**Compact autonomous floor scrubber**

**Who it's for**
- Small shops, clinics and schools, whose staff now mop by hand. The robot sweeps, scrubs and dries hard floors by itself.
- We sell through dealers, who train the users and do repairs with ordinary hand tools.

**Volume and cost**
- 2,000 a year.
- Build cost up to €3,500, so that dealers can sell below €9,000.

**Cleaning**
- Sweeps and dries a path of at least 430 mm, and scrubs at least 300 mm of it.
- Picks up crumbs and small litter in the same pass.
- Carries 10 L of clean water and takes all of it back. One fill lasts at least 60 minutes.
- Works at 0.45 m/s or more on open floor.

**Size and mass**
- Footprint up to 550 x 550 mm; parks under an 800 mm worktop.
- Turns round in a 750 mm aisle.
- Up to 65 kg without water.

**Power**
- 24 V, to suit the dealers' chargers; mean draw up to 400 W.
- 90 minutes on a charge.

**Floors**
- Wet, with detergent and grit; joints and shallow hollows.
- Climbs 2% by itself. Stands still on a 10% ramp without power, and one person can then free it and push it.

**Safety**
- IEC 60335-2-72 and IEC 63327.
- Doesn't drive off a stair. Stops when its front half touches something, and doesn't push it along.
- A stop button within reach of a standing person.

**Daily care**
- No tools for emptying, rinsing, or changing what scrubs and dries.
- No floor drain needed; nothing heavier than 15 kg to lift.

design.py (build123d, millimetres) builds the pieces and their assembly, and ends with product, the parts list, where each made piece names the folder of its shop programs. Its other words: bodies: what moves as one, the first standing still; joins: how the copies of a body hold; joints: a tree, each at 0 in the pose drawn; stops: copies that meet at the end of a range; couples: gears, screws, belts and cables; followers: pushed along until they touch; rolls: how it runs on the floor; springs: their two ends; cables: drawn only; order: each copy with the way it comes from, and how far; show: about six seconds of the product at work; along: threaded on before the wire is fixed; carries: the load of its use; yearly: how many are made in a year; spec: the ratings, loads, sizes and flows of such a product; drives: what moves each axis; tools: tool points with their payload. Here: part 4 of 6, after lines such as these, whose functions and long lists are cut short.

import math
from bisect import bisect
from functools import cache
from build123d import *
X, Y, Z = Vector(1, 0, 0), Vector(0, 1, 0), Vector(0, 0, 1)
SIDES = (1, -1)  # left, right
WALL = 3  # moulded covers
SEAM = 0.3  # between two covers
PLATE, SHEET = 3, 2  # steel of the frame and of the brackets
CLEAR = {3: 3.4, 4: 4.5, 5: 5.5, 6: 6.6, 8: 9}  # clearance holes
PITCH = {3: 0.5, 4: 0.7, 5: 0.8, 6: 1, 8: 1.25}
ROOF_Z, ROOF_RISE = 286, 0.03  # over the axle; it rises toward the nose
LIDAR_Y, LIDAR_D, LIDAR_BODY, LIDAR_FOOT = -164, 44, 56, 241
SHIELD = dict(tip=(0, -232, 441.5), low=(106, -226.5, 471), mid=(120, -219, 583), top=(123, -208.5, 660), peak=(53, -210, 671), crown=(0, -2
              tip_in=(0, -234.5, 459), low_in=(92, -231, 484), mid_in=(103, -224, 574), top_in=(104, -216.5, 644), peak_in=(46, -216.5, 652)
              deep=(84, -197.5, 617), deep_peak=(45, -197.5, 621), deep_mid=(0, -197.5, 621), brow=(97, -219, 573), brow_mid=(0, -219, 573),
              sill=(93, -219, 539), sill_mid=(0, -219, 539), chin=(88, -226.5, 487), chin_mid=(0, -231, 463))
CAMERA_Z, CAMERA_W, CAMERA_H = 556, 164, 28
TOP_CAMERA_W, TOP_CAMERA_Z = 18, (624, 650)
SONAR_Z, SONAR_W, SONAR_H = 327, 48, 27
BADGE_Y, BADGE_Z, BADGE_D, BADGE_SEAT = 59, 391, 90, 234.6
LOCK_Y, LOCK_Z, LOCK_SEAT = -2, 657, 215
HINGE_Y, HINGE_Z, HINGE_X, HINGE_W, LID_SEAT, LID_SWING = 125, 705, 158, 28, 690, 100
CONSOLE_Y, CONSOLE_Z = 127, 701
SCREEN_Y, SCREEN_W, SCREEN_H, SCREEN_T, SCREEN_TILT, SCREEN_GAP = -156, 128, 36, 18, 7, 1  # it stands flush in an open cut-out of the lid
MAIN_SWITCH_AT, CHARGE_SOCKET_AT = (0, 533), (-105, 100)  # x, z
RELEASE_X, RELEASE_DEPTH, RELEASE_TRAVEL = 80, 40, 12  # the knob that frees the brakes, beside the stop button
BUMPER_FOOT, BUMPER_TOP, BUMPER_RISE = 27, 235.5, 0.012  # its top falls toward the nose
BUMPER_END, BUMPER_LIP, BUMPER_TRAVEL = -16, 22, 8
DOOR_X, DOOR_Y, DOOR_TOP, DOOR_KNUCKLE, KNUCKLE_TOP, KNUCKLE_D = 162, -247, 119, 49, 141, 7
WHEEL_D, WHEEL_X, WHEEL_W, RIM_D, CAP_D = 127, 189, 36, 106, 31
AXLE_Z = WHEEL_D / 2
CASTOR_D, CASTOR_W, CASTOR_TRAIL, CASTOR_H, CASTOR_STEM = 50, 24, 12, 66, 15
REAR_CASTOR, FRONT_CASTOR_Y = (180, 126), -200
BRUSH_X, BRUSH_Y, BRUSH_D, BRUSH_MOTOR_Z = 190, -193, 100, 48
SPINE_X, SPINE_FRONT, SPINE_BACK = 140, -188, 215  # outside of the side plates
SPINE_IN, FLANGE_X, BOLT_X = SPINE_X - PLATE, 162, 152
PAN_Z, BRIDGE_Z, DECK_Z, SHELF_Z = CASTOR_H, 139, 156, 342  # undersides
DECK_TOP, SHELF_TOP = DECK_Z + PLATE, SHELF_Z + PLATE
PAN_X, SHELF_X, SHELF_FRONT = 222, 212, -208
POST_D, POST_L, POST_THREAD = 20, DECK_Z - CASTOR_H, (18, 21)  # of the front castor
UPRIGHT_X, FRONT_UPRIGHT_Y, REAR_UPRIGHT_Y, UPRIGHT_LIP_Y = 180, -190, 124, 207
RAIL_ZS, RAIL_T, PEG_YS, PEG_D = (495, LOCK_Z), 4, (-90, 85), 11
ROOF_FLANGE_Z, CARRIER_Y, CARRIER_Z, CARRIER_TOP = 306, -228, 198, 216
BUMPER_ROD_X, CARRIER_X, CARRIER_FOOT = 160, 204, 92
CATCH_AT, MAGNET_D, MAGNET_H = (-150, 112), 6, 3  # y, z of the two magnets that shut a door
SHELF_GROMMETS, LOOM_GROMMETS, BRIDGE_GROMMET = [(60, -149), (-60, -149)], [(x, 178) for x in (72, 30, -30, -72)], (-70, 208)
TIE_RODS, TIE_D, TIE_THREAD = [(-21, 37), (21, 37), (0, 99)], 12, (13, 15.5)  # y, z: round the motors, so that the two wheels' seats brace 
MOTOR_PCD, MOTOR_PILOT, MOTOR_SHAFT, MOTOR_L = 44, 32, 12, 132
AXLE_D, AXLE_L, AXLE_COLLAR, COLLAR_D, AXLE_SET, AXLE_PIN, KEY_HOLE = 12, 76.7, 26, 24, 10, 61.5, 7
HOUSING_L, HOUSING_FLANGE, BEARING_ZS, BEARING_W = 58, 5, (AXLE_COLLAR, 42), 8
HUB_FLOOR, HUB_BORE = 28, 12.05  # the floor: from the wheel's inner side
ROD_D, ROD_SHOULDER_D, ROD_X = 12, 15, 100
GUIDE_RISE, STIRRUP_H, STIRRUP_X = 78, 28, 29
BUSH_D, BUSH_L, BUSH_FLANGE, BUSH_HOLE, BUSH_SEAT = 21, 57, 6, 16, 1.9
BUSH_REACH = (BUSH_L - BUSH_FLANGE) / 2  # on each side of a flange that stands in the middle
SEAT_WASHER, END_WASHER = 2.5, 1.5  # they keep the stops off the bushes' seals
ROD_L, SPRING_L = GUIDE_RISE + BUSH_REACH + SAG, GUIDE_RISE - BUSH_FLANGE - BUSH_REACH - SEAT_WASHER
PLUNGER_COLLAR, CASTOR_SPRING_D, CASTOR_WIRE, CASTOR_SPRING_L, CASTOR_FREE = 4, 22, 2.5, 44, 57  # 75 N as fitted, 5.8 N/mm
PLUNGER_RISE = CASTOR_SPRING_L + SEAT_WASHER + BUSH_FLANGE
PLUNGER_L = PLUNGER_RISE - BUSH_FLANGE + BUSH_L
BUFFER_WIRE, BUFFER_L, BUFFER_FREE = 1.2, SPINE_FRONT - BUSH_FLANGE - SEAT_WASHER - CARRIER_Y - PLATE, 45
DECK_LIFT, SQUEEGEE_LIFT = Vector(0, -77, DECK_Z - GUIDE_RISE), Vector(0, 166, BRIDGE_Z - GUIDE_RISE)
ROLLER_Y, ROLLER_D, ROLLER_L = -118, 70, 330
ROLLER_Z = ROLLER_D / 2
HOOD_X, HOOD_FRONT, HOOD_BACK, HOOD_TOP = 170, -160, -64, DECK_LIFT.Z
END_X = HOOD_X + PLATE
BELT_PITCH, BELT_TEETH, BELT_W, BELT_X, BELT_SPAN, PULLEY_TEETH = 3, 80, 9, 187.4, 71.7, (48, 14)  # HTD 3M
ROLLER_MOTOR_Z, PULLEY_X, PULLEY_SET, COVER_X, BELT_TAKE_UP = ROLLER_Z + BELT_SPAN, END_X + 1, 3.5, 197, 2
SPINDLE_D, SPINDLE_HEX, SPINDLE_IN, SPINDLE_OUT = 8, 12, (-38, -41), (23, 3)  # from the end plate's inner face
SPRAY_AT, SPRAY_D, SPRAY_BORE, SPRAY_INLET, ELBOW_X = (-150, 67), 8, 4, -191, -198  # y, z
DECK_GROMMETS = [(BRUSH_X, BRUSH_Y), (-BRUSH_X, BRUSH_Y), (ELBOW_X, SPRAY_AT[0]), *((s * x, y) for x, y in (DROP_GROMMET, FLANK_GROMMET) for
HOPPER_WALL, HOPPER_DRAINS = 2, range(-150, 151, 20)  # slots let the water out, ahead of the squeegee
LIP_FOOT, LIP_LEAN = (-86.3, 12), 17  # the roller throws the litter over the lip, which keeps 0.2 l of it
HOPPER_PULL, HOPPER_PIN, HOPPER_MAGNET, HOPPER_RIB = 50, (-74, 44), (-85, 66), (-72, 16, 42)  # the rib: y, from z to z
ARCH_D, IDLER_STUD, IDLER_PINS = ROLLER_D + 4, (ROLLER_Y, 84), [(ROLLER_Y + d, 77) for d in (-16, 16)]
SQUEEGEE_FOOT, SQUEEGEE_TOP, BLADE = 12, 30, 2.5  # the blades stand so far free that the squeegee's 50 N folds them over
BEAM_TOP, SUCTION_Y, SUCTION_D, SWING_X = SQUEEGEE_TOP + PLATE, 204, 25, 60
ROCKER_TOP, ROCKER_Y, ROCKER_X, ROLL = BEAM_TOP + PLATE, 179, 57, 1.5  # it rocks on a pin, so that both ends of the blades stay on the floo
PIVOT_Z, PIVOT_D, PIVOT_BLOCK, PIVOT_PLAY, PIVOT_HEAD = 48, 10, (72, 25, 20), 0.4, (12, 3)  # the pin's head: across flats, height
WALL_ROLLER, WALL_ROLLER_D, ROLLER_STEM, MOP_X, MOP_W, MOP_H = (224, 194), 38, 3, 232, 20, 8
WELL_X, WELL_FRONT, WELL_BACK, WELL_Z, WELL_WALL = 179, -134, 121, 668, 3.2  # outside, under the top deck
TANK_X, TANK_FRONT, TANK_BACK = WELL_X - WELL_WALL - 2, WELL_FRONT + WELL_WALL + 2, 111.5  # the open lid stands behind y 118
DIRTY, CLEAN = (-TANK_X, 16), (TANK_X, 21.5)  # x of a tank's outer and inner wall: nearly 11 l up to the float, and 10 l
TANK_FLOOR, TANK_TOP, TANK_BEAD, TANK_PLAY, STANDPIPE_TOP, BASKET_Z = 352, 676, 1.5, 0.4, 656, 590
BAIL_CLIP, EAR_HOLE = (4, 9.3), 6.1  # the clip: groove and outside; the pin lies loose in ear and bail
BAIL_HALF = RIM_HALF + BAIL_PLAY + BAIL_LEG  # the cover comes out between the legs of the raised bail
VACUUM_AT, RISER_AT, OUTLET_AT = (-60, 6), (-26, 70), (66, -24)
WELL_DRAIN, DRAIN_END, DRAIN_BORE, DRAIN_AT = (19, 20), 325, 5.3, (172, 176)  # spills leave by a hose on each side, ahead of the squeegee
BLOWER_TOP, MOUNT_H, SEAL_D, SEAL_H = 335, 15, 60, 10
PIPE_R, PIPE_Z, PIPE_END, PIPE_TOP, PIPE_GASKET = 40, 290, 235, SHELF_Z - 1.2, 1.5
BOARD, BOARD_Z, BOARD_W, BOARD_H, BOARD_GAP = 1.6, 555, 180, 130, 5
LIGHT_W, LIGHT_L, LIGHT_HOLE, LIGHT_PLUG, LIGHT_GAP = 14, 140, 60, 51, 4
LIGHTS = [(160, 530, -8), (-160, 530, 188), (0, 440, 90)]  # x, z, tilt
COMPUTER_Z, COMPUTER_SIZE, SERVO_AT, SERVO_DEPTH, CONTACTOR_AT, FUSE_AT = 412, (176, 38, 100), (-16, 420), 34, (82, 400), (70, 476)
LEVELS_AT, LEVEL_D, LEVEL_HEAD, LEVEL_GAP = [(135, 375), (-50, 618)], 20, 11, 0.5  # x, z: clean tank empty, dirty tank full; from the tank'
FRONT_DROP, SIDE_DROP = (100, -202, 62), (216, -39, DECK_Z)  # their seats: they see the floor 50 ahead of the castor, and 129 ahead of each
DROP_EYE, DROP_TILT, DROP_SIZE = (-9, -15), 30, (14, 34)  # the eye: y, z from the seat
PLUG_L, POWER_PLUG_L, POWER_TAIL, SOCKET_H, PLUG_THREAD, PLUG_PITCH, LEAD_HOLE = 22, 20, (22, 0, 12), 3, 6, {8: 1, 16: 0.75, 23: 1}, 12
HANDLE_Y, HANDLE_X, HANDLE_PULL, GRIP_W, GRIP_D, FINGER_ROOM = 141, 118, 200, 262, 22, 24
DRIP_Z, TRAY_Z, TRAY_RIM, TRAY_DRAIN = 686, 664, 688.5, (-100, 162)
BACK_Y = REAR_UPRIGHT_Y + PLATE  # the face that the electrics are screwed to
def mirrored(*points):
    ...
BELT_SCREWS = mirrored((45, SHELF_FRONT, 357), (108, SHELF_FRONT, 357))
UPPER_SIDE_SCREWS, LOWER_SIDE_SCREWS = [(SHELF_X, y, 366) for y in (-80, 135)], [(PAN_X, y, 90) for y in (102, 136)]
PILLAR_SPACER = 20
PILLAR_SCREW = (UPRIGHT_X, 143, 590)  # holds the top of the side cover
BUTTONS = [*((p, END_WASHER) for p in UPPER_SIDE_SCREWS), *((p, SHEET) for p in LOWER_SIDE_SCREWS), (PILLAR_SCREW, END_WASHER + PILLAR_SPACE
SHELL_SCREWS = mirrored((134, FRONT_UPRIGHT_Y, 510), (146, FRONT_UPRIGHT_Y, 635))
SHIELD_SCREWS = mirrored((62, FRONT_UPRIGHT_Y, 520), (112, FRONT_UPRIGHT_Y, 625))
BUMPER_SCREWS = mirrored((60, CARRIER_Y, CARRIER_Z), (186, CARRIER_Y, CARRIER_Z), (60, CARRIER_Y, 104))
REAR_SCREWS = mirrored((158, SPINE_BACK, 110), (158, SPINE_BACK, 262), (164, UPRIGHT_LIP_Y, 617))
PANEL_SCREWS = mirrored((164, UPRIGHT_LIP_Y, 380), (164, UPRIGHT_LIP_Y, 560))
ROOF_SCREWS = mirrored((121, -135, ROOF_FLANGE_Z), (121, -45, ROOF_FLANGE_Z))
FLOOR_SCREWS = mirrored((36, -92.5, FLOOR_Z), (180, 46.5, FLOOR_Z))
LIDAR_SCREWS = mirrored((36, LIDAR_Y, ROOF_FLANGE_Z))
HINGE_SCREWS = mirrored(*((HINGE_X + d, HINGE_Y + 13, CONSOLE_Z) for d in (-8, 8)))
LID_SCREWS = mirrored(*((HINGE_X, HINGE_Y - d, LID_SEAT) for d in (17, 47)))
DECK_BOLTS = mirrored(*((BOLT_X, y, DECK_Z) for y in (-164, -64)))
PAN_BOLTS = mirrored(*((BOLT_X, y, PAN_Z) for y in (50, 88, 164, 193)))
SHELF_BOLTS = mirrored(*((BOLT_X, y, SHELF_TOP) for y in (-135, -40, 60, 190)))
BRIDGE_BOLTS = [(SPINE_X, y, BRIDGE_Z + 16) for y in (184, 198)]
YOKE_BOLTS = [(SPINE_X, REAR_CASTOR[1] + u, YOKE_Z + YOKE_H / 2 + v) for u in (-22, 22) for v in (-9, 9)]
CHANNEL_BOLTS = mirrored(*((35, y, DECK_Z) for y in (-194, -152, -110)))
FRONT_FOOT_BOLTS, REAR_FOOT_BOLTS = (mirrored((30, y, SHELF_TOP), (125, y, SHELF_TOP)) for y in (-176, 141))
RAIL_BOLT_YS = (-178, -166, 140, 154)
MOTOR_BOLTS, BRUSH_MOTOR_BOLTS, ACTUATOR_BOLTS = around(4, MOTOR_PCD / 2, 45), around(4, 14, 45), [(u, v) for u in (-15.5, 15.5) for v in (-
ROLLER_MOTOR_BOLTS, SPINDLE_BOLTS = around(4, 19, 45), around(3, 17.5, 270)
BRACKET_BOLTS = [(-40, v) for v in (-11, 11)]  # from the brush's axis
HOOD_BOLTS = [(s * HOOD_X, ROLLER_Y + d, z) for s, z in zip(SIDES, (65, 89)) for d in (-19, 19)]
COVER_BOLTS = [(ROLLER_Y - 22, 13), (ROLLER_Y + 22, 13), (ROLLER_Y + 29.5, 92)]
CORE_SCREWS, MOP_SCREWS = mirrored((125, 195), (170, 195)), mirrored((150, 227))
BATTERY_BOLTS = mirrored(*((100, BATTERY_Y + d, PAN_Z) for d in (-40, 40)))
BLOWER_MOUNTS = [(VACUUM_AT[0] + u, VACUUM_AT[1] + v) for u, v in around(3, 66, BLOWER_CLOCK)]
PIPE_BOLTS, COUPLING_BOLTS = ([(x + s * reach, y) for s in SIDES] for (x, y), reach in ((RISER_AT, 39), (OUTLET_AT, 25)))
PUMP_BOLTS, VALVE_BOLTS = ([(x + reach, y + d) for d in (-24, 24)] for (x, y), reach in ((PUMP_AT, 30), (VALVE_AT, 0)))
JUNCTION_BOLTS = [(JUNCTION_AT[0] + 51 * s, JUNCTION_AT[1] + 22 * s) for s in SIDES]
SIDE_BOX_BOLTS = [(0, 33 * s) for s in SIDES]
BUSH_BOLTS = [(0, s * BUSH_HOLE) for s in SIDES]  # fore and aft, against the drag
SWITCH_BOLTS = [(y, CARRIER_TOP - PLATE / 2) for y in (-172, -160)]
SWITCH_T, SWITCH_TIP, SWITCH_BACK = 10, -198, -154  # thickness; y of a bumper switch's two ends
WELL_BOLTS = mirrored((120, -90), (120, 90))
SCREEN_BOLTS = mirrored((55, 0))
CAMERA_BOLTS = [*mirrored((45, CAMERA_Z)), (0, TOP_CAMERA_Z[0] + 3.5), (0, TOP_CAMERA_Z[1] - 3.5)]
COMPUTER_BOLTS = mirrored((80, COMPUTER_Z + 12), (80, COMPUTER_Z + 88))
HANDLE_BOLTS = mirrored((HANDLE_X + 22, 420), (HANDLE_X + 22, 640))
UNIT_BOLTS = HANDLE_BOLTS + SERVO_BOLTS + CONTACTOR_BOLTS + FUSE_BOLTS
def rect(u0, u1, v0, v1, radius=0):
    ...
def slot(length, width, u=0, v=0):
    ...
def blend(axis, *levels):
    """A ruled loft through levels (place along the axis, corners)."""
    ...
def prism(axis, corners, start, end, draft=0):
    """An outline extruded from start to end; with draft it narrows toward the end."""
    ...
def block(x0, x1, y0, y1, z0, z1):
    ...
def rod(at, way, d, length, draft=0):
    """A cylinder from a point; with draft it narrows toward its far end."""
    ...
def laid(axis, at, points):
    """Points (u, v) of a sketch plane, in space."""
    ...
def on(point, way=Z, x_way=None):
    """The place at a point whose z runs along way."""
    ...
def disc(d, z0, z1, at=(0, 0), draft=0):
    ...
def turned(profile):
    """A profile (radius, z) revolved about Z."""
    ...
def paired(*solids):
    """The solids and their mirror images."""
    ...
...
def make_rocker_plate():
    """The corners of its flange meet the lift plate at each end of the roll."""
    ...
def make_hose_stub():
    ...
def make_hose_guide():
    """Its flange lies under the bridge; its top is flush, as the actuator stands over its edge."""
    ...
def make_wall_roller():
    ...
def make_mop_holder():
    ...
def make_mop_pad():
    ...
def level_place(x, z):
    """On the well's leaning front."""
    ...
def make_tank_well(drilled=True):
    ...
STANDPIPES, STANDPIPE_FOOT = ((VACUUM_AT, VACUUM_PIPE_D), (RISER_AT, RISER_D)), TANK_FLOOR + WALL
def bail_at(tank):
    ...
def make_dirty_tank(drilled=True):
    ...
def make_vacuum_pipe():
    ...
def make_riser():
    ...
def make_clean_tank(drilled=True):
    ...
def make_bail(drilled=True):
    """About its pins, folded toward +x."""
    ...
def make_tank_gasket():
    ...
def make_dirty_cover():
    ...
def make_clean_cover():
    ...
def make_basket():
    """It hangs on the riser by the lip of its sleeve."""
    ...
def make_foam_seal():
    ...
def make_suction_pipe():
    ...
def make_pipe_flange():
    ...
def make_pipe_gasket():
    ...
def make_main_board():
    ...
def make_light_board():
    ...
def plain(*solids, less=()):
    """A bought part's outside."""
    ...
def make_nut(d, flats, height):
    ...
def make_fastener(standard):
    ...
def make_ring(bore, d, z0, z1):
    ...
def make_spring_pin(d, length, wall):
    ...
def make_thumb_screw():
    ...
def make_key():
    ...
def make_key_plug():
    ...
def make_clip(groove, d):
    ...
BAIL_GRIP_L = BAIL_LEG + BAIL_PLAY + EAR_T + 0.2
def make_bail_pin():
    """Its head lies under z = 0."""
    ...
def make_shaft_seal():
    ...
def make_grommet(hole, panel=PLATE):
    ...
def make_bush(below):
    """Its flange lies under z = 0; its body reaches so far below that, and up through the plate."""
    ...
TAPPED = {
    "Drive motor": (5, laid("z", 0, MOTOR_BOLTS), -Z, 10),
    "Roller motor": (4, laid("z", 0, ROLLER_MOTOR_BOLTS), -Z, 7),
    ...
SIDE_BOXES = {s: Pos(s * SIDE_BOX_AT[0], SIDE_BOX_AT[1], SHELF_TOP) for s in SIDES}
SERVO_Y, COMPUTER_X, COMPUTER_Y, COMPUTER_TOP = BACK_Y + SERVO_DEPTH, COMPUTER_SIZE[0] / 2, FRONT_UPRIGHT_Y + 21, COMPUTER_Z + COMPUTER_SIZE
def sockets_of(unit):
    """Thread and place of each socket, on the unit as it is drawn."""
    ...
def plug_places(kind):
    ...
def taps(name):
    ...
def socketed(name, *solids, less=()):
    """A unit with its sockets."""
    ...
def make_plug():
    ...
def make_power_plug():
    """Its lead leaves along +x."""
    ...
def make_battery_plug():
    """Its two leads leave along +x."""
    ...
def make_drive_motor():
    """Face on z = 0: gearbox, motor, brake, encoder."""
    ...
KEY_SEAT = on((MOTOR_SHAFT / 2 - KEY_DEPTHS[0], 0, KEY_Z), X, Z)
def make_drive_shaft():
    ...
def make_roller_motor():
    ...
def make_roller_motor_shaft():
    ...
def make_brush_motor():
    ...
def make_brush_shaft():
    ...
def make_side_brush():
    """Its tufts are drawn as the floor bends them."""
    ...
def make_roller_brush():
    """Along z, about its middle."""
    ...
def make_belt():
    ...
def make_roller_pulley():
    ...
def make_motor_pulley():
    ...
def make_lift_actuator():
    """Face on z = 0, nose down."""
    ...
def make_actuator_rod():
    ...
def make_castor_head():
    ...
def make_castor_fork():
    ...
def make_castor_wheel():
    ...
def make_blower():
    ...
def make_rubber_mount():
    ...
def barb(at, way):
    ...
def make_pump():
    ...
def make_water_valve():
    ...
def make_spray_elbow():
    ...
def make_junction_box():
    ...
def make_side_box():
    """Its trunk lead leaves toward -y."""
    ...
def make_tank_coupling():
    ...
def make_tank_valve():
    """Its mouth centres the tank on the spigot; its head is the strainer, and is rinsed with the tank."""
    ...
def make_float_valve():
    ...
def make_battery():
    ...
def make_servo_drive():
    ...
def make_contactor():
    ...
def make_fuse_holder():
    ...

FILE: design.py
def make_computer():
    y, back = FRONT_UPRIGHT_Y + SHEET, FRONT_UPRIGHT_Y + SHEET + COMPUTER_SIZE[1]
    fins = [block(x - 2, x + 2, back - 8, back, COMPUTER_Z, COMPUTER_TOP) for x in range(-80, 81, 8)]
    return socketed("Computer", block(-COMPUTER_X, COMPUTER_X, y, back, COMPUTER_Z, COMPUTER_TOP), less=[*fins, *taps("Computer")])


def make_wide_camera():
    face = SHIELD["brow"][1] + WALL + 0.5
    lenses = [rod((x, face, CAMERA_Z), Y, d, 1.5) for x, d in ((-50, 12), (0, 10), (22, 8), (50, 12))]
    return plain(prism("y", camera_window(-2.5), face, FRONT_UPRIGHT_Y), less=[*lenses, *taps("Wide camera")])


def make_floor_camera():
    (_, y0, z0), (_, y1, z1) = SHIELD["deep_mid"], SHIELD["crown_in"]
    front = lambda z: y0 + (y1 - y0) * (z - z0) / (z1 - z0) + 0.6
    low, high, half = TOP_CAMERA_Z[0] + SEAM, TOP_CAMERA_Z[1] - SEAM, TOP_CAMERA_W / 2 - SEAM
    middle, sight = (low + high) / 2, Vector(0, z1 - z0, y0 - y1)
    return plain(prism("x", [(FRONT_UPRIGHT_Y, low), (front(low), low), (front(high), high), (FRONT_UPRIGHT_Y, high)], -half, half),
                 less=[on((0, front(middle), middle), sight, X) * prism("z", rect(-4.5, 4.5, -12, 12, 2), 0, 1.2), *taps("Floor camera")])


def make_touchscreen():
    return plain(prism("z", screen_outline(), 0, SCREEN_T), less=taps("Touchscreen"))


def make_lidar_base():
    half, top = LIDAR_BODY / 2, ROOF_FLANGE_Z
    ears = prism("z", rect(-43, 43, LIDAR_Y - 8, LIDAR_Y + 8, 4), top, top + 3) - [disc(CLEAR[4], top, top + 3, p[:2]) for p in LIDAR_SCREWS]
    return plain(prism("z", rect(-half, half, LIDAR_Y - half, LIDAR_Y + half, 5), ROOF_Z - 1, top + 8), ears, less=[disc(8.06, ROOF_Z - 1, top, (0, LIDAR_Y))])


def make_lidar_head():
    r, top = LIDAR_D / 2, ROOF_Z - 1.5
    head = turned([(0, LIDAR_FOOT), (r, LIDAR_FOOT, 3), (r, top), (4, top), (4, ROOF_FLANGE_Z), (0, ROOF_FLANGE_Z)]).moved(Pos(0, LIDAR_Y, 0))
    return plain(head, less=[rod((s * 7, LIDAR_Y - r + 3, 261), -Y, 10, 5) for s in SIDES])


def make_sonar():
    """Its bezel lies on z = 0."""
    eyes = [Pos(s * 10.5, 0, 0) * turned([(0, 1.6), (7.6, 1.6), (7.6, 1), (9.4, 1), (9.8, 3), (0, 3)]) for s in SIDES]
    return plain(prism("z", slot(SONAR_W, SONAR_H), 0, 2.4, 8), prism("z", slot(32, 17), -16, 0), less=eyes)


def make_drop_sensor():
    (y, z), (width, length), rise = DROP_EYE, DROP_SIZE, math.tan(math.radians(DROP_TILT))
    side = [(-length / 2, 0), (-length / 2, z + (y + length / 2) * rise), (y + 7, z - 7 * rise), (length / 2, z - 7 * rise), (length / 2, 0)]
    return plain(prism("x", side, -width / 2, width / 2), less=[*taps("Drop sensor"), Pos(0, y, z) * Rot(-DROP_TILT, 0, 0) * disc(6, -1, 0.5)])


def make_level_sensor():
    """Its nose reaches through the well to the tank."""
    return plain(disc(LEVEL_D - 0.1, 0, WELL_FRONT - TANK_FRONT + LEVEL_GAP), disc(28, 0, LEVEL_HEAD))


SWITCH_TRAVEL = BUMPER_TRAVEL + 2


def make_bumper_switch():
    """On x = 0, its plunger toward -y."""
    z = SWITCH_BOLTS[0][1]
    return plain(prism("x", rect(SPINE_FRONT, SWITCH_BACK, z - 8, z + 8, 2), -SWITCH_T / 2, SWITCH_T / 2), less=[rod((0, SPINE_FRONT, z), Y, 4.1, 4 + SWITCH_TRAVEL), *(rod(p, X, CLEAR[3], SWITCH_T) for p in laid("x", -SWITCH_T / 2, SWITCH_BOLTS))])


def make_switch_plunger():
    return plain(rod((0, SWITCH_TIP, SWITCH_BOLTS[0][1]), Y, 4, 14))


def make_stop_body():
    return plain(turned([(0, -44), (11, -44), (11, 0), (22, 0), (22, 3, 1), (6.05, 3), (6.05, -14), (0, -14)]))


STOP_TRAVEL = 4


def make_stop_button():
    return plain(turned([(0, STOP_TRAVEL - 14), (6, STOP_TRAVEL - 14), (6, 3 + STOP_TRAVEL), (20, 3 + STOP_TRAVEL), (20, 14, 4), (0, 15)]))


def panel_unit(depth, face):
    return plain(turned([(0, -depth), (10, -depth), (10, 0), (13, 0), (13, 3, 1.5), *face]))


def make_main_switch():
    return panel_unit(30, [(9.5, 3), (9, 6, 2), (0, 6.5)])


def make_release_body():
    return panel_unit(RELEASE_DEPTH, [(4.05, 3), (4.05, -20), (0, -20)])


def make_release_knob():
    """Pulled and turned, it latches."""
    return plain(turned([(0, -20), (4, -20), (4, 3), (6, 3), (6, 8), (14, 10), (14, 14, 2), (0, 14)]))


def make_charge_socket():
    """With its cap on."""
    return panel_unit(18, [(11, 3), (11, 5, 1), (0, 5)])


def hinge_barrel(x0, x1):
    return rod((x0, HINGE_Y, HINGE_Z), X, 7, x1 - x0)


def make_fixed_leaf():
    half, z = HINGE_W / 2, CONSOLE_Z
    return plain(prism("z", rect(-half, half, HINGE_Y + 3.8, HINGE_Y + 23, 1), z, z + 3), block(-6, 6, HINGE_Y, HINGE_Y + 7, z, z + 3), hinge_barrel(-6, 6), rod((-half, HINGE_Y, HINGE_Z), X, 4, HINGE_W),
                 less=[disc(CLEAR[4], z, z + 3, (x - HINGE_X, y)) for x, y, _ in HINGE_SCREWS[:2]])


def make_moving_leaf():
    half, z, y = HINGE_W / 2, LID_SEAT, HINGE_Y - 4.5
    toe = [(HINGE_Y, CONSOLE_Z + 3), (HINGE_Y + 5.2, CONSOLE_Z + 3), (HINGE_Y + 4.6, HINGE_Z + 1.5), (HINGE_Y, HINGE_Z + 3.4)]  # lies flat on the fixed leaf when the lid is open
    stop = prism("x", toe, 6.2, half).rotate(Axis((0, HINGE_Y, HINGE_Z), X), LID_SWING)
    knuckles = paired(hinge_barrel(6.2, half), block(6.2, half, y, y + 3, z, HINGE_Z), stop)
    return plain(block(-half, half, LID_SCREWS[1][1] - 6, y + 3, z - 3, z), *knuckles,
                 less=[rod((-half, HINGE_Y, HINGE_Z), X, 4.04, HINGE_W), *(disc(CLEAR[4], z - 3, z, (x - HINGE_X, v)) for x, v, _ in LID_SCREWS[:2])])


HANDLE_FOOT, GRIP_Z = 400, 690


def handle_tubes(grow, z0, z1):
    return paired(prism("z", slot(22 + grow, 12 + grow, HANDLE_X, HANDLE_Y), z0, z1))


def make_handle_frame():
    levels = sorted({z for _, z in HANDLE_BOLTS})
    stays = paired(*(block(HANDLE_X - 10, HANDLE_X + 30, BACK_Y, BACK_Y + SHEET, z - 8, z + 8) for z in levels))
    posts = paired(*(block(HANDLE_X - 7, HANDLE_X + 7, BACK_Y, HANDLE_Y, z - 6, z + 6) for z in levels))
    dish = lambda grow, floor: blend("z", (floor, [(x, min(y, HANDLE_Y + 26 + grow), r) for x, y, r in handle_pocket(grow)]), (DRIP_Z - 2, handle_pocket(grow)), (TRAY_RIM, handle_pocket(grow)))
    tray = dish(4.5, TRAY_Z) - dish(2.5, TRAY_Z + 2) - disc(4, TRAY_Z, TRAY_Z + 2, TRAY_DRAIN)  # catches what runs in beside the grip
    return plain(*handle_tubes(4, HANDLE_FOOT, GRIP_Z), *stays, *posts, tray, barb((*TRAY_DRAIN, TRAY_Z), -Z),
                 less=[*handle_tubes(0.3, HANDLE_FOOT + 3, GRIP_Z), *(rod(p, Y, CLEAR[4], SHEET) for p in laid("y", BACK_Y, HANDLE_BOLTS))])


def make_handle():
    grip = prism("z", rect(-GRIP_W / 2, GRIP_W / 2, HANDLE_Y - GRIP_D / 2, HANDLE_Y + GRIP_D / 2, 5), GRIP_Z, CONSOLE_Z + 3)
    return plain(grip, *handle_tubes(0, HANDLE_FOOT + 30, GRIP_Z), prism("z", slot(40, 12, 0, HANDLE_Y), CONSOLE_Z, CONSOLE_Z + 5))


# ---------------------------------------------------------------- places

def copies(piece, places):
    return [place * piece for place in places]


def along(places, *heights):
    return [place * Pos(0, 0, z) for place in places for z in heights]


def spots(points, z=0):
    return [Pos(x, y, z) for x, y in points]


AXLES = [on((s * SPINE_X, 0, AXLE_Z), X * s, Y * s) for s in SIDES]
WHEELS = along(AXLES, WHEEL_X - SPINE_X)
CASTORS = spots([*mirrored(REAR_CASTOR), (0, FRONT_CASTOR_Y)], CASTOR_H)
BRUSHES = [Pos(s * BRUSH_X, BRUSH_Y, 0) * Rot(0, 0, 90 - 90 * s) for s in SIDES]
BRUSH_MOTORS = [place * Pos(0, 0, BRUSH_MOTOR_Z) * Rot(180, 0, 0) for place in BRUSHES]
LIFTS = [Pos(DECK_LIFT), Pos(SQUEEGEE_LIFT)]
RODS = [lift * Pos(s * ROD_X, 0, 0) for lift in LIFTS for s in SIDES]
PLUNGERS = along(CASTORS[:2], PLUNGER_COLLAR)
YOKES = [Pos(), Pos(0, 2 * REAR_CASTOR[1], 0) * Rot(0, 0, 180)]
BUMPER_RODS = [on((s * BUMPER_ROD_X, CARRIER_Y + PLATE, CARRIER_Z), Y, X) for s in SIDES]
BUSHES = along(RODS, GUIDE_RISE) + along(PLUNGERS, PLUNGER_RISE) + along(BUMPER_RODS, BUFFER_L + SEAT_WASHER + BUSH_FLANGE)
SEAT_WASHERS = along(RODS, SPRING_L) + along(PLUNGERS, CASTOR_SPRING_L) + along(BUMPER_RODS, BUFFER_L)
END_WASHERS = along(RODS, ROD_L) + along(PLUNGERS, PLUNGER_L) + along(BUMPER_RODS, BUFFER_L + SEAT_WASHER + BUSH_L) + along(WHEELS, HUB_FLOOR)
SPINDLES = [on((s * x, ROLLER_Y, ROLLER_Z), X * s, Y * s) for s, x in zip(SIDES, (HOOD_X, END_X))]
ROLLER_MOTOR = on((HOOD_X, ROLLER_Y, ROLLER_MOTOR_Z), X, Y)
PULLEYS = [on((PULLEY_X, ROLLER_Y, z), X, Z) for z in (ROLLER_Z, ROLLER_MOTOR_Z)]
SHOULDER_STUDS = spots(mirrored(WALL_ROLLER) + mirrored((SWING_X, SUCTION_Y)), SQUEEGEE_TOP)
SHOULDERS = along(SHOULDER_STUDS[:2], PLATE + ROLLER_STEM) + along(SHOULDER_STUDS[2:], PLATE)
SONAR_PLACES = [sonar_plane("nose").location, *(sonar_plane(name, s).location for name in ("corner", "side") for s in SIDES)]
BADGES = [on((s * BADGE_SEAT, BADGE_Y, BADGE_Z), X * s, Y) for s in SIDES]
LIGHT_PLACES = [light_place(*light) for light in LIGHTS]
SWITCHES, FLANK_SWITCHES = [Pos(s * (SPINE_IN - SWITCH_T / 2), 0, 0) for s in SIDES], [flank_switch_place(s) for s in SIDES]
CATCHES = [on((s * p.X, p.Y, p.Z), (s * way.X, way.Y, 0)) for way in [-door_plane().z_dir] for depth in (WALL, WALL + MAGNET_H) for p in [door_plane().from_local_coords((*CATCH_AT, -depth))] for s in SIDES]
HINGES = spots(mirrored((HINGE_X, 0)))
BAILS = [Pos(bail_at(DIRTY)), Pos(bail_at(CLEAN)) * Rot(0, 0, 180)]
BAIL_PINS = [place * on((0, s * BAIL_HALF, 0), Y * -s, -Z) for place in BAILS for s in SIDES]


def seats(points, out, rise=0):
    """Where screws sit whose heads look along out."""
    return [on(Vector(p) + out * rise, out) for p in points]


def both_sides(points, inward=False, rise=0):
    return [seat for s in SIDES for seat in seats([(s * x, y, z) for x, y, z in points], X * (-s if inward else s), rise)]


def round_about(places, points, z, down=False):
    return [place * Pos(u, v, z) * Rot(180 * down, 0, 0) for place in places for u, v in points]


CENTRE, STIRRUP_BOLTS = [(0, 0)], mirrored((STIRRUP_X, 0))
BUTTON_PLACES = both_sides([p for p, _ in BUTTONS], True) + seats(BUMPER_SCREWS, Y)
WASHER_PLACES = both_sides([*UPPER_SIDE_SCREWS, PILLAR_SCREW]) + seats(BUMPER_SCREWS, -Y)
CORE_SEATS = seats(laid("z", BEAM_TOP, CORE_SCREWS), Z)
HOOD_SEATS = seats(HOOD_BOLTS[:2], X) + seats(HOOD_BOLTS[2:], -X)
UNIT_SEATS = seats(laid("y", BACK_Y, UNIT_BOLTS), Y)
# Every machine screw that has no lock nut goes in with medium thread locker
FASTENERS = {
    "Post bolt": ("ISO4762 M8x16", along(CASTORS[2:], POST_L + PLATE)),
    "Channel stud": ("STUD M5x15", seats(CHANNEL_BOLTS, -Z, -PLATE)),
    "Channel nut": ("ISO10511 M5", seats(CHANNEL_BOLTS, -Z, PLATE)),
    "Yoke stud": ("STUD M5x15", both_sides(YOKE_BOLTS, rise=-PLATE)),
    "Yoke nut": ("ISO10511 M5", both_sides(YOKE_BOLTS, rise=PLATE)),
    "Pan stud": ("STUD M5x15", seats(PAN_BOLTS, Z)),
    "Pan nut": ("ISO10511 M5", seats(PAN_BOLTS, Z, 2 * PLATE)),
    "Tie screw": ("ISO7380 M5x14", both_sides(laid("x", SPINE_X, TIE_RODS))),
    "Deck bolt": ("ISO7380 M5x10", seats(DECK_BOLTS, -Z)),
    "Deck nut": ("CLINCH M5", seats(DECK_BOLTS, Z, 2 * PLATE)),
    "Shelf stud": ("STUD M5x15", seats(SHELF_BOLTS, -Z)),
    "Shelf nut": ("ISO10511 M5", seats(SHELF_BOLTS, -Z, 2 * PLATE)),
    "Bridge bolt": ("ISO7380 M5x10", both_sides(BRIDGE_BOLTS)),
    "Bridge nut": ("CLINCH M5", both_sides(BRIDGE_BOLTS, True, 2 * PLATE)),
    "Upright stud": ("STUD M5x15", seats(FRONT_FOOT_BOLTS + REAR_FOOT_BOLTS, Z, -PLATE)),
    "Upright nut": ("ISO10511 M5", seats(FRONT_FOOT_BOLTS, Z, SHEET) + seats(REAR_FOOT_BOLTS, Z, PLATE)),
    "Rail screw": ("ISO7380 M4x8", both_sides([(UPRIGHT_X - (PLATE if y > 0 else SHEET), y, z) for y in RAIL_BOLT_YS for z in RAIL_ZS], True)),
    "Motor bolt": ("ISO4762 M5x16", round_about(AXLES, MOTOR_BOLTS, HOUSING_FLANGE)),
    "Axle set screw": ("ISO4026 M6x6", [place * on((0, MOTOR_SHAFT / 2 + 6, AXLE_SET), Y) for place in AXLES]),
    "End screw": ("ISO7380 M5x8", along(END_WASHERS, END_WASHER)),
    "Rod screw": ("ISO7380 M5x10", round_about(RODS[:2], CENTRE, -SHEET, True) + round_about(RODS[2:] + BUMPER_RODS, CENTRE, -PLATE, True)),
    "Bush screw": ("ISO4762 M4x6", round_about(BUSHES, BUSH_BOLTS, -BUSH_SEAT, True)),
    "Actuator screw": ("ISO7380 M3x8", round_about(LIFTS, ACTUATOR_BOLTS, GUIDE_RISE, True)),
    "Lifting screw": ("ISO4762 M4x8", round_about(LIFTS, CENTRE, STIRRUP_H - 0.8, True)),

    "Stirrup stud": ("STUD M4x12", round_about(LIFTS[:1], STIRRUP_BOLTS, -SHEET)),
    "Block screw": ("ISO4762 M4x35", round_about(LIFTS[1:], STIRRUP_BOLTS, -PLATE - PIVOT_BLOCK[2], True)),
    "Pivot stud": ("STUD M5x10", seats([(0, ROCKER_Y, PIVOT_Z)], -Y, -PLATE)),
    "Stirrup nut": ("ISO10511 M4", round_about(LIFTS, STIRRUP_BOLTS, SHEET)),
    "Bracket screw": ("ISO4762 M4x8", round_about(BRUSHES, BRACKET_BOLTS, DECK_Z - PLATE, True)),
    "Brush motor screw": ("ISO7380 M3x8", round_about(BRUSH_MOTORS, BRUSH_MOTOR_BOLTS, PLATE)),
    "Brush screw": ("ISO7380 M4x10", round_about(BRUSH_MOTORS, CENTRE, 23)),
    "Spindle housing screw": ("ISO7380 M3x6", round_about(SPINDLES, SPINDLE_BOLTS, PLATE)),
    "Hood stud": ("STUD M4x12", along(HOOD_SEATS, -SHEET)),
    "Hood nut": ("ISO10511 M4", along(HOOD_SEATS, PLATE)),
    "Idler stud": ("STUD M5x15", seats(laid("x", -HOOD_X, [IDLER_STUD]), -X)),
    "Idler knob": ("DIN466 M5", seats(laid("x", -END_X, [IDLER_STUD]), -X, PLATE)),
    "Roller motor screw": ("ISO7380 M4x8", round_about([ROLLER_MOTOR], ROLLER_MOTOR_BOLTS, PLATE)),
    "Roller set screw": ("ISO4026 M4x6", [PULLEYS[0] * on((DIMPLE_TIP + 7, 0, PULLEY_SET), X)]),
    "Motor set screw": ("ISO4026 M3x4", [PULLEYS[1] * on((6.4, 0, PULLEY_SET), X)]),
    "Belt cover screw": ("ISO4762 M3x25", seats(laid("x", COVER_X - 3, COVER_BOLTS), X)),
    "Tube plug": ("ISO4026 M5x6", seats(laid("x", END_X, [SPRAY_AT]), X)),
    "Core insert": ("INSERT M4x8", along(CORE_SEATS, -PLATE - WALL)),
    "Mop screw": ("TAPPING 4.2x16", seats(laid("z", BEAM_TOP, MOP_SCREWS), Z)),
    "Shoulder stud": ("STUD M5x18", SHOULDER_STUDS),
    "Roller nut": ("ISO10511 M5", along(SHOULDERS[:2], SHOULDER_L + 2)),
    "Squeegee knob": ("DIN466 M5", along(SHOULDERS[2:], SHOULDER_L + 2.5)),
    "Pump screw": ("ISO7380 M3x6", seats(laid("z", DECK_TOP + 3, PUMP_BOLTS + VALVE_BOLTS + JUNCTION_BOLTS), Z)),
    "Drop sensor screw": ("ISO7380 M3x8", seats(drop_bolts(FRONT_DROP) + drop_bolts(SIDE_DROP), Z, PLATE)),
    "Switch screw": ("ISO7380 M3x14", both_sides(laid("x", SPINE_IN - SWITCH_T, SWITCH_BOLTS), True)),
    "Flank screw": ("ISO7380 M3x14", seats(flank_bolts(), -Y, SWITCH_T / 2)),
    "Battery bolt": ("ISO7380 M5x10", seats(BATTERY_BOLTS, -Z)),
    "Pipe stud": ("STUD M4x15", seats(laid("z", SHELF_TOP, PIPE_BOLTS), -Z)),
    "Pipe nut": ("ISO10511 M4", seats(laid("z", PIPE_TOP - PLATE, PIPE_BOLTS), -Z)),
    "Coupling screw": ("ISO7380 M3x6", seats(laid("z", SHELF_Z - 3, COUPLING_BOLTS), -Z)),
    "Box screw": ("ISO7380 M3x6", round_about(SIDE_BOXES.values(), SIDE_BOX_BOLTS, 3)),
    "Mount stud": ("STUD M4x8", seats(laid("z", SHELF_TOP, BLOWER_MOUNTS), -Z)),
    "Mount screw": ("ISO7380 M4x8", seats(laid("z", SHELF_Z - MOUNT_H - 3, BLOWER_MOUNTS), -Z)),
    "Well screw": ("ISO7380 M3x8", seats(laid("z", SHELF_TOP + WELL_WALL, WELL_BOLTS), Z)),
    "Screen screw": ("ISO7380 M3x8", round_about([screen_place()], SCREEN_BOLTS, -WALL, True)),
    "Camera screw": ("ISO7380 M3x6", seats(laid("y", FRONT_UPRIGHT_Y + SHEET, CAMERA_BOLTS), Y)),
    "Computer screw": ("ISO7380 M4x8", seats(laid("y", FRONT_UPRIGHT_Y, COMPUTER_BOLTS), -Y)),
    "Board screw": ("ISO7380 M3x6", seats(board_holes(), Y, BOARD) + seats(light_holes(), -Y, BOARD)),
    "Unit stud": ("STUD M4x12", along(UNIT_SEATS, -PLATE)),
    "Unit nut": ("ISO10511 M4", along(UNIT_SEATS, SHEET)),
    "Hinge screw": ("ISO7380 M4x12", seats(HINGE_SCREWS, Z, 3)),
    "Hinge nut": ("CLINCH M4", seats(HINGE_SCREWS, -Z, WALL + PLATE)),
    "Rear screw": ("ISO7380 M4x10", seats(REAR_SCREWS + PANEL_SCREWS, Y, WALL)),
    "Rear nut": ("CLINCH M4", seats(REAR_SCREWS + PANEL_SCREWS, -Y, PLATE)),
    "Panel screw": ("ISO7380 M4x35", both_sides([(LOCK_SEAT, LOCK_Y, LOCK_Z)])),
    "Belt screw": ("TAPPING 4.2x13", seats(BELT_SCREWS, Y, PLATE)),
    "Side screw": ("TAPPING 4.2x16", both_sides(UPPER_SIDE_SCREWS + LOWER_SIDE_SCREWS, True, BUTTON_H)),
    "Pillar screw": ("TAPPING 4.2x38", both_sides([PILLAR_SCREW], True, BUTTON_H)),
    "Shell screw": ("TAPPING 4.2x13", seats(SHELL_SCREWS + SHIELD_SCREWS, Y, SHEET)),
    "Bumper screw": ("TAPPING 4.2x16", seats(BUMPER_SCREWS, Y, BUTTON_H)),
    "Roof screw": ("TAPPING 4.2x13", seats(ROOF_SCREWS, Z, PLATE)),
    "Lidar screw": ("TAPPING 4.2x13", seats(LIDAR_SCREWS, Z, 3)),
    "Floor screw": ("TAPPING 4.2x13", seats(FLOOR_SCREWS, -Z, WALL)),
    "Lid screw": ("TAPPING 4.2x13", seats(LID_SCREWS, -Z, 3)),
}


def fasteners(name):
    standard, places = FASTENERS[name]
    return copies(make_fastener(standard), places)


if __name__ == "__main__":
    switch_at, socket_at = (on(back_point(*at) - Y * 0.6, Y, X) for at in (MAIN_SWITCH_AT, CHARGE_SOCKET_AT))
    stop_at = stop_plane().location
    release_at = stop_at * Pos(RELEASE_X, 0, 0)
    assembly = Compound(children=[
        make_rear_pan(),  # Rear pan-1
        make_left_plate(),  # Left side plate-1
        make_right_plate(),  # Right side plate-1
        *copies(make_tie_rod(), seats(laid("x", -SPINE_IN, TIE_RODS), X)),  # Tie rod
        make_front_deck(),  # Front deck-1
        make_bridge(),  # Bridge-1
        make_shelf(),  # Shelf-1
        make_front_upright(),  # Front upright-1
        make_rear_upright(),  # Rear upright-1
        *copies(make_rail(), [Pos(x, 0, z) for x in (UPRIGHT_X, -UPRIGHT_X - RAIL_T) for z in RAIL_ZS]),  # Rail
        *copies(make_castor_guard(), [Pos(x, 0, 0) for x in (PAN_X, -PAN_X - SHEET)]),  # Castor guard
        *copies(make_grommet(25), spots(SHELF_GROMMETS, SHELF_Z)),  # Shelf grommet
        *copies(make_grommet(32), spots(LOOM_GROMMETS, SHELF_Z)),  # Loom grommet
        *copies(make_grommet(16), [*spots(DECK_GROMMETS, DECK_Z), Pos(*BRIDGE_GROMMET, BRIDGE_Z), Pos(-DRAIN_AT[0], DRAIN_AT[1], SHELF_Z), *seats(laid("z", PAN_Z + PLATE, mirrored(DRAIN_AT)), -Z)]),  # Deck grommet
        *copies(make_grommet(LEAD_HOLE, SHEET), seats(light_lead_holes(), Y)),  # Light grommet

        *copies(make_drive_motor(), along(AXLES, -PLATE)),  # Drive motor
        *copies(make_drive_shaft(), along(AXLES, -PLATE)),  # Drive motor shaft
        *copies(make_key(), [place * KEY_SEAT for place in AXLES]),  # Parallel key
        *copies(make_axle_housing(), AXLES),  # Axle housing
        *copies(make_axle(), AXLES),  # Axle
        *copies(make_ring(AXLE_D, 17.1, 0, BEARING_W), along(AXLES, *BEARING_ZS)),  # Axle bearing inner ring
        *copies(make_ring(17.2, 28, 0, BEARING_W), along(AXLES, *BEARING_ZS)),  # Axle bearing outer ring
        *copies(make_bearing_spacer(), along(AXLES, BEARING_ZS[0] + BEARING_W)),  # Bearing spacer
        *copies(make_shaft_seal(), [place * Rot(180, 0, 0) for place in along(AXLES, HOUSING_L)]),  # Shaft seal
        *copies(make_key_plug(), [place * on((0, HOUSING_OUTSIDE[1][0], AXLE_SET), Y) for place in AXLES]),  # Key plug
        *copies(make_spring_pin(4, 30, 0.8), [place * on((-15, 0, AXLE_PIN), X) for place in AXLES]),  # Drive pin
        *copies(make_wheel_hub(), WHEELS),  # Wheel hub
        *copies(make_tyre(), WHEELS),  # Tyre
        *copies(make_wheel_cap(), WHEELS),  # Wheel cap
        *copies(make_castor_head(), CASTORS),  # Castor head
        *copies(make_castor_fork(), CASTORS),  # Castor fork
        *copies(make_castor_wheel(), CASTORS),  # Castor wheel
        *copies(make_castor_plunger(), PLUNGERS),  # Castor plunger
        *copies(make_castor_yoke(), YOKES),  # Castor yoke
        CASTORS[2] * make_castor_post(),  # Castor post-1
        make_castor_channel(),  # Castor channel-1

        *copies(make_guide_rod(), RODS),  # Guide rod
        *copies(make_lift_spring(), RODS),  # Guide spring
        *copies(make_castor_spring(), PLUNGERS),  # Castor spring
        *copies(make_ring(13, 24, 0, SEAT_WASHER), SEAT_WASHERS),  # Seat washer
        *copies(make_bush(BUSH_REACH), BUSHES[:4]),  # Linear bush
        *copies(make_bush(0), BUSHES[4:6]),  # Castor bush
        *copies(make_bush(0), BUSHES[6:]),  # Bumper bush
        *copies(make_ring(5.3, 20, 0, END_WASHER), END_WASHERS),  # End washer
        *copies(make_stirrup(), LIFTS),  # Stirrup
        *copies(make_lift_actuator(), along(LIFTS, GUIDE_RISE + PLATE)),  # Lift actuator
        *copies(make_actuator_rod(), along(LIFTS, GUIDE_RISE + PLATE)),  # Lift actuator rod
        *copies(make_ring(4.3, 9, 0, 0.8), along(LIFTS, STIRRUP_H - 0.8)),  # Lifting washer

        make_hood(),  # Hood-1
        make_drive_plate(),  # Drive plate-1
        make_arch_plate(),  # Arch plate-1
        make_idler_plate(),  # Idler plate-1
        *copies(make_spring_pin(4, 10, 0.8), seats(laid("x", -HOOD_X, IDLER_PINS), -X)),  # Idler pin
        *copies(make_spindle_housing(), SPINDLES),  # Spindle housing
        *copies(make_ring(SPINDLE_D, 12.5, 0, 7), along(SPINDLES, -SPINDLE_SEAT, -7)),  # Spindle bearing inner ring
        *copies(make_ring(12.6, 22, 0, 7), along(SPINDLES, -SPINDLE_SEAT, -7)),  # Spindle bearing outer ring
        SPINDLES[0] * make_drive_spindle(),  # Drive spindle-1
        SPINDLES[1] * make_idler_spindle(),  # Idler spindle-1
        *copies(make_clip(CLIP_D, 12), SPINDLES),  # Spindle clip
        on((0, ROLLER_Y, ROLLER_Z), X, Y) * make_roller_brush(),  # Roller brush-1
        ROLLER_MOTOR * make_roller_motor(),  # Roller motor-1
        ROLLER_MOTOR * make_roller_motor_shaft(),  # Roller motor shaft-1
        PULLEYS[0] * make_roller_pulley(),  # Roller pulley-1
        PULLEYS[1] * make_motor_pulley(),  # Motor pulley-1
        on((BELT_X, ROLLER_Y, ROLLER_Z), X, Z) * make_belt(),  # Belt-1
        make_belt_cover(),  # Belt cover-1
        Pos(0, *SPRAY_AT) * make_spray_tube(),  # Spray tube-1
        make_spray_elbow(),  # Spray elbow-1
        make_hopper(),  # Hopper-1
        Pos(0, *LIP_FOOT) * Rot(-LIP_LEAN, 0, 0) * Pos(0, 0, HOPPER_WALL * math.tan(math.radians(LIP_LEAN))) * make_hopper_lip(),  # Hopper lip-1
        on((END_X, *HOPPER_PIN), -X) * make_spring_pin(4, 10, 0.8),  # Hopper pin-1
        on((-END_X, *HOPPER_MAGNET), -X) * make_ring(0, MAGNET_D, 0, MAGNET_H),  # Hopper magnet-1
        *copies(make_brush_bracket(), BRUSHES),  # Brush bracket
        *copies(make_brush_motor(), BRUSH_MOTORS),  # Brush motor
        *copies(make_brush_shaft(), BRUSH_MOTORS),  # Brush motor shaft
        *copies(make_side_brush(), BRUSHES),  # Side brush

        make_squeegee_carrier(),  # Squeegee carrier-1
        make_blade_core(),  # Blade core-1
        *copies(make_thumb_screw(), CORE_SEATS),  # Thumb screw
        make_front_blade(),  # Front blade-1
        make_rear_blade(),  # Rear blade-1
        make_squeegee_beam(),  # Squeegee beam-1
        make_lift_plate(),  # Lift plate-1
        make_pivot_block(),  # Pivot block-1
        on((0, ROCKER_Y - PIVOT_L, PIVOT_Z), Y, X) * make_pivot_pin(),  # Pivot pin-1
        make_rocker_plate(),  # Rocker plate-1
        Pos(0, SUCTION_Y, ROCKER_TOP) * make_hose_stub(),  # Hose stub-1
        Pos(0, SUCTION_Y, BRIDGE_Z) * make_hose_guide(),  # Hose guide-1
        *copies(make_shoulder_bush(), SHOULDERS),  # Shoulder bush
        *copies(make_ring(5.3, 12, -ROLLER_STEM, 0), SHOULDERS[:2]),  # Roller stem
        *copies(make_wall_roller(), SHOULDERS[:2]),  # Wall roller
        *copies(make_ring(5.3, 10, 0, 0.5), along(SHOULDERS[2:], SHOULDER_L + 2)),  # Wave washer
        make_mop_holder(),  # Mop holder-1
        make_mop_pad(),  # Mop pad-1

        make_tank_well(),  # Tank well-1
        make_dirty_tank(),  # Dirty tank-1
        make_clean_tank(),  # Clean tank-1
        *copies(make_bail(), BAILS),  # Bail
        *copies(make_bail_pin(), BAIL_PINS),  # Bail pin
        *copies(make_clip(*BAIL_CLIP), along(BAIL_PINS, BAIL_GRIP_L)),  # Bail clip
        Pos(*VACUUM_AT, STANDPIPE_FOOT) * make_vacuum_pipe(),  # Vacuum pipe-1
        Pos(*RISER_AT, STANDPIPE_FOOT) * make_riser(),  # Riser-1
        make_tank_gasket(),  # Tank gasket-1
        make_dirty_cover(),  # Dirty cover-1
        make_clean_cover(),  # Clean cover-1
        Pos(*RISER_AT, BASKET_Z) * make_basket(),  # Basket-1
        make_float_valve(),  # Float valve-1
        make_tank_valve(),  # Tank valve-1
        make_tank_coupling(),  # Tank coupling-1
        *copies(make_foam_seal(), spots([VACUUM_AT, RISER_AT, OUTLET_AT], SHELF_TOP) + spots([VACUUM_AT], SHELF_Z - SEAL_H)),  # Foam seal
        make_suction_pipe(),  # Suction pipe-1
        make_pipe_flange(),  # Pipe flange-1
        make_pipe_gasket(),  # Pipe gasket-1
        make_blower(),  # Blower-1
        *copies(make_ring(4.5, 10, 0, PILLAR_SPACER), both_sides([PILLAR_SCREW], rise=END_WASHER)),  # Pillar spacer
        *copies(make_ring(5.3, 20, 0, END_WASHER), WASHER_PLACES),  # Cover washer
        *copies(make_cover_button(), BUTTON_PLACES),  # Cover button
        *copies(make_rubber_mount(), spots(BLOWER_MOUNTS, SHELF_Z - MOUNT_H)),  # Rubber mount
        make_pump(),  # Pump-1
        make_water_valve(),  # Water valve-1

        make_battery(),  # Battery-1
        board_place() * make_main_board(),  # Main board-1
        *copies(make_light_board(), LIGHT_PLACES),  # Light board
        *copies(make_ring(3, 4.2, 0, BOARD_GAP + PLATE), seats(board_holes(), Y, -BOARD_GAP - PLATE)),  # Board standoff
        *copies(make_ring(3, 4.2, 0, LIGHT_GAP + SHEET), seats(light_holes(), -Y, -LIGHT_GAP - SHEET)),  # Light standoff
        make_servo_drive(),  # Servo drive-1
        make_contactor(),  # Contactor-1
        make_fuse_holder(),  # Fuse holder-1
        make_junction_box(),  # Junction box-1
        *copies(make_side_box(), SIDE_BOXES.values()),  # Side box
        *copies(make_plug(), plug_places("Plug")),  # Plug
        *copies(make_power_plug(), plug_places("Power plug")),  # Power plug
        *copies(make_power_plug(), plug_places("Loom plug")),  # Loom plug
        *copies(make_battery_plug(), plug_places("Battery plug")),  # Battery plug
        make_computer(),  # Computer-1
        make_wide_camera(),  # Wide camera-1
        make_floor_camera(),  # Floor camera-1
        screen_place() * make_touchscreen(),  # Touchscreen-1
        make_lidar_base(),  # Lidar base-1
        make_lidar_head(),  # Lidar head-1
        *copies(make_sonar(), SONAR_PLACES),  # Ultrasonic sensor
        *copies(make_drop_sensor(), [Pos(*p) for p in mirrored(FRONT_DROP) + mirrored(SIDE_DROP)]),  # Drop sensor
        *copies(make_level_sensor(), [level_place(*at) for at in LEVELS_AT]),  # Level sensor
        *copies(make_bumper_switch(), SWITCHES),  # Bumper switch
        *copies(make_switch_plunger(), SWITCHES),  # Switch plunger
        *copies(make_bumper_switch(), FLANK_SWITCHES),  # Flank switch
        *copies(make_switch_plunger(), FLANK_SWITCHES),  # Flank plunger
        stop_at * make_stop_body(),  # Stop body-1
        stop_at * make_stop_button(),  # Stop button-1
        stop_at * Pos(0, 0, -WALL - 6) * make_nut(22, 26, 6),  # Stop nut-1
        release_at * make_release_body(),  # Release body-1
        release_at * make_release_knob(),  # Release knob-1
        switch_at * make_main_switch(),  # Main switch-1
        socket_at * make_charge_socket(),  # Charge socket-1
        *copies(make_nut(20, 24, 4), along([switch_at, socket_at], -WALL - 4) + spots([OUTLET_AT], TANK_FLOOR + WALL) + along([release_at], -WALL - 4)),  # Panel nut

        make_bumper(),  # Bumper-1
        make_bumper_carrier(),  # Bumper carrier-1
        *copies(make_bumper_rod(), BUMPER_RODS),  # Bumper rod
        *copies(make_bumper_spring(), BUMPER_RODS),  # Bumper spring
        make_left_door(),  # Left door-1
        make_right_door(),  # Right door-1
        make_left_trim(),  # Left trim-1
        make_right_trim(),  # Right trim-1
        *copies(make_spring_pin(3, 30, 0.25), [Pos(s * DOOR_X, DOOR_Y, z) for s in SIDES for z in (BUMPER_FOOT, KNUCKLE_TOP - 30)]),  # Door pin
        *copies(make_ring(0, MAGNET_D, 0, MAGNET_H), CATCHES),  # Door magnet
        make_slot_floor(),  # Slot floor-1
        make_slot_roof(),  # Slot roof-1
        make_sensor_belt(),  # Sensor belt-1
        make_left_cover(),  # Left cover-1
        make_right_cover(),  # Right cover-1
        *copies(make_badge_ring(), BADGES),  # Badge ring
        *copies(make_badge_plate(), BADGES),  # Badge plate
        make_front_shell(),  # Front shell-1
        make_left_lens(),  # Left lens-1
        make_right_lens(),  # Right lens-1
        make_chevron_lens(),  # Chevron lens-1
        make_camera_shield(),  # Camera shield-1
        make_camera_window(),  # Camera window-1
        make_left_panel(),  # Left panel-1
        make_right_panel(),  # Right panel-1
        make_rear_cover(),  # Rear cover-1
        make_rear_panel(),  # Rear panel-1
        make_console(),  # Console-1
        make_lid(),  # Lid-1
        make_lid_rim(),  # Lid rim-1
        *copies(make_fixed_leaf(), HINGES),  # Fixed leaf
        *copies(make_moving_leaf(), HINGES),  # Moving leaf
        make_handle_frame(),  # Handle frame-1
        make_handle(),  # Handle-1

        *fasteners("Post bolt"),  # Post bolt
        *fasteners("Channel stud"),  # Channel stud
        *fasteners("Channel nut"),  # Channel nut
        *fasteners("Yoke stud"),  # Yoke stud
        *fasteners("Yoke nut"),  # Yoke nut
        *fasteners("Pan stud"),  # Pan stud
        *fasteners("Pan nut"),  # Pan nut
        *fasteners("Tie screw"),  # Tie screw
        *fasteners("Deck bolt"),  # Deck bolt
        *fasteners("Deck nut"),  # Deck nut
        *fasteners("Shelf stud"),  # Shelf stud
        *fasteners("Shelf nut"),  # Shelf nut
        *fasteners("Bridge bolt"),  # Bridge bolt
        *fasteners("Bridge nut"),  # Bridge nut
        *fasteners("Upright stud"),  # Upright stud
        *fasteners("Upright nut"),  # Upright nut
        *fasteners("Rail screw"),  # Rail screw
        *fasteners("Motor bolt"),  # Motor bolt
        *fasteners("Axle set screw"),  # Axle set screw
        *fasteners("End screw"),  # End screw
        *fasteners("Rod screw"),  # Rod screw
        *fasteners("Bush screw"),  # Bush screw
        *fasteners("Actuator screw"),  # Actuator screw
        *fasteners("Lifting screw"),  # Lifting screw
        *fasteners("Stirrup stud"),  # Stirrup stud
        *fasteners("Block screw"),  # Block screw
        *fasteners("Pivot stud"),  # Pivot stud
        *fasteners("Stirrup nut"),  # Stirrup nut
        *fasteners("Bracket screw"),  # Bracket screw
        *fasteners("Brush motor screw"),  # Brush motor screw
        *fasteners("Brush screw"),  # Brush screw
        *fasteners("Spindle housing screw"),  # Spindle housing screw
        *fasteners("Hood stud"),  # Hood stud
        *fasteners("Hood nut"),  # Hood nut
        *fasteners("Idler stud"),  # Idler stud
        *fasteners("Idler knob"),  # Idler knob
        *fasteners("Roller motor screw"),  # Roller motor screw
        *fasteners("Roller set screw"),  # Roller set screw
        *fasteners("Motor set screw"),  # Motor set screw
        *fasteners("Belt cover screw"),  # Belt cover screw
        *fasteners("Tube plug"),  # Tube plug
        *fasteners("Core insert"),  # Core insert
        *fasteners("Mop screw"),  # Mop screw
        *fasteners("Shoulder stud"),  # Shoulder stud
        *fasteners("Roller nut"),  # Roller nut
        *fasteners("Squeegee knob"),  # Squeegee knob
        *fasteners("Pump screw"),  # Pump screw
        *fasteners("Drop sensor screw"),  # Drop sensor screw
        *fasteners("Switch screw"),  # Switch screw
        *fasteners("Flank screw"),  # Flank screw
        *fasteners("Battery bolt"),  # Battery bolt
        *fasteners("Pipe stud"),  # Pipe stud
        *fasteners("Pipe nut"),  # Pipe nut
        *fasteners("Coupling screw"),  # Coupling screw
        *fasteners("Box screw"),  # Box screw

        *fasteners("Mount stud"),  # Mount stud
        *fasteners("Mount screw"),  # Mount screw
        *fasteners("Well screw"),  # Well screw
        *fasteners("Screen screw"),  # Screen screw
        *fasteners("Camera screw"),  # Camera screw
        *fasteners("Computer screw"),  # Computer screw
        *fasteners("Board screw"),  # Board screw
        *fasteners("Unit stud"),  # Unit stud
        *fasteners("Unit nut"),  # Unit nut
        *fasteners("Hinge screw"),  # Hinge screw
        *fasteners("Hinge nut"),  # Hinge nut
        *fasteners("Rear screw"),  # Rear screw
        *fasteners("Rear nut"),  # Rear nut
        *fasteners("Panel screw"),  # Panel screw
        *fasteners("Belt screw"),  # Belt screw
        *fasteners("Side screw"),  # Side screw
        *fasteners("Pillar screw"),  # Pillar screw
        *fasteners("Shell screw"),  # Shell screw
        *fasteners("Bumper screw"),  # Bumper screw
        *fasteners("Roof screw"),  # Roof screw
        *fasteners("Lidar screw"),  # Lidar screw
        *fasteners("Floor screw"),  # Floor screw
        *fasteners("Lid screw"),  # Lid screw
    ])


# ---------------------------------------------------------------- the product

GREY, WHITE, BLUE, YELLOW, BLACK, STEEL = "#454b4b plastic", "#e6e5ee plastic", "#2f9fdc plastic", "#c6d020 plastic", "black plastic", "stainless steel"
COATED, S235, S304 = "dark grey paint", "mild steel S235", "stainless steel 304"
MADE = {
    (S235, COATED): ["Rear pan", "Left side plate", "Right side plate", "Front deck", "Bridge", "Shelf", "Front upright", "Rear upright", "Rail", "Castor guard", "Castor channel", "Castor yoke", "Bumper carrier", "Brush bracket", "Squeegee beam"],
    (S304, STEEL): ["Hood", "Stirrup", "Lift plate", "Rocker plate", "Hose stub", "Spray tube", "Suction pipe", "Pipe flange", "Guide spring", "Castor spring", "Bumper spring"],
    ("stainless steel 430", STEEL): ["Drive plate", "Arch plate", "Idler plate"],
    ("stainless steel 303", STEEL): ["Axle", "Bearing spacer", "Drive spindle", "Idler spindle", "Shoulder bush", "Pivot pin"],
    ("bearing steel 100Cr6", "chrome"): ["Guide rod", "Bumper rod", "Castor plunger"],
    ("aluminium 6061-T6", "aluminium"): ["Axle housing", "Spindle housing", "Tie rod", "Castor post"],
    ("ABS", GREY): ["Sensor belt", "Left cover", "Right cover", "Rear cover", "Console", "Camera shield", "Lid", "Slot floor", "Slot roof", "Tank well", "Mop holder"],
    ("PC-ABS", GREY): ["Bumper", "Left door", "Right door"],
    ("ABS", WHITE): ["Front shell", "Left panel", "Right panel", "Rear panel", "Belt cover"],
    ("ABS", BLUE): ["Lid rim", "Left trim", "Right trim"],
    ("ABS", YELLOW): ["Hopper", "Hopper lip"],
    ("ABS", "chrome"): ["Badge ring"],
    ("PC", "#f4f4f6 plastic"): ["Left lens", "Right lens", "Chevron lens"],
    ("acrylic", "white plastic"): ["Badge plate"],
    ("acrylic", "#16181a plastic"): ["Camera window"],
    ("PA6-GF30", GREY): ["Wheel hub", "Blade core", "Bail"],
    ("PA6-GF30", YELLOW): ["Squeegee carrier"],
    ("TPU", BLUE): ["Wall roller", "Wheel cap"],
    ("ABS", "#d8dcdc plastic"): ["Dirty tank", "Clean tank", "Dirty cover", "Clean cover", "Vacuum pipe", "Riser"],
    ("PP", YELLOW): ["Basket"],
    ("acetal (POM)", BLACK): ["Cover button", "Pivot block", "Hose guide"],
    ("rubber NR", "#303333 rubber"): ["Tyre"],
    ("rubber NR", "#d8284c rubber"): ["Front blade", "Rear blade"],
    ("rubber EPDM", "black rubber"): ["Pipe gasket"],
    ("foam", "black rubber"): ["Foam seal", "Tank gasket"],
    ("foam", "#d0d0d0 felt"): ["Mop pad"],  # a soft sponge, so that the blades bear the squeegee
    ("FR4", "green"): ["Main board", "Light board"],
}


def thread(d, start, end, male=False, pitch=None):
    return {"male": male, "d": d, "pitch": pitch or PITCH[d], "from": list(start), "to": list(end)}


def unit(sold_as, finish, material, *parts, **more):
    """The parts (name, grams) of a bought unit."""
    entries = {name: {"bought": sold_as, "finish": STEEL if k and "shaft" in name else finish, "material": material, "grams": grams, **more} for k, (name, grams) in enumerate(parts)}
    for name in entries.keys() & TAPPED.keys():
        d, mouths, way, depth = TAPPED[name]
        entries[name]["threads"] = [thread(d, Vector(p), Vector(p) + way * depth) for p in mouths]
    for host in entries:
        for d, place in sockets_of(host):
            entries[host].setdefault("threads", []).append(thread(d, place.position, (place * Pos(0, 0, -PLUG_THREAD - 2)).position, pitch=PLUG_PITCH[d]))
    return entries


PIECES = {
    **{name: {"folder": name.lower().replace(" ", "_"), "material": material, "finish": finish} for (material, finish), names in MADE.items() for name in names},
    **{name: {"bought": standard, "finish": STEEL, "material": "stainless steel A2"} for name, (standard, _) in FASTENERS.items()},
    **{name: {"bought": FASTENERS[name][0], "finish": STEEL, "material": "precipitation-hardened stainless steel A286"} for name in ("Hood stud", "Stirrup stud", "Idler stud", "Pivot stud")},  # the kind that clinches in stainless sheet up to HRB 92
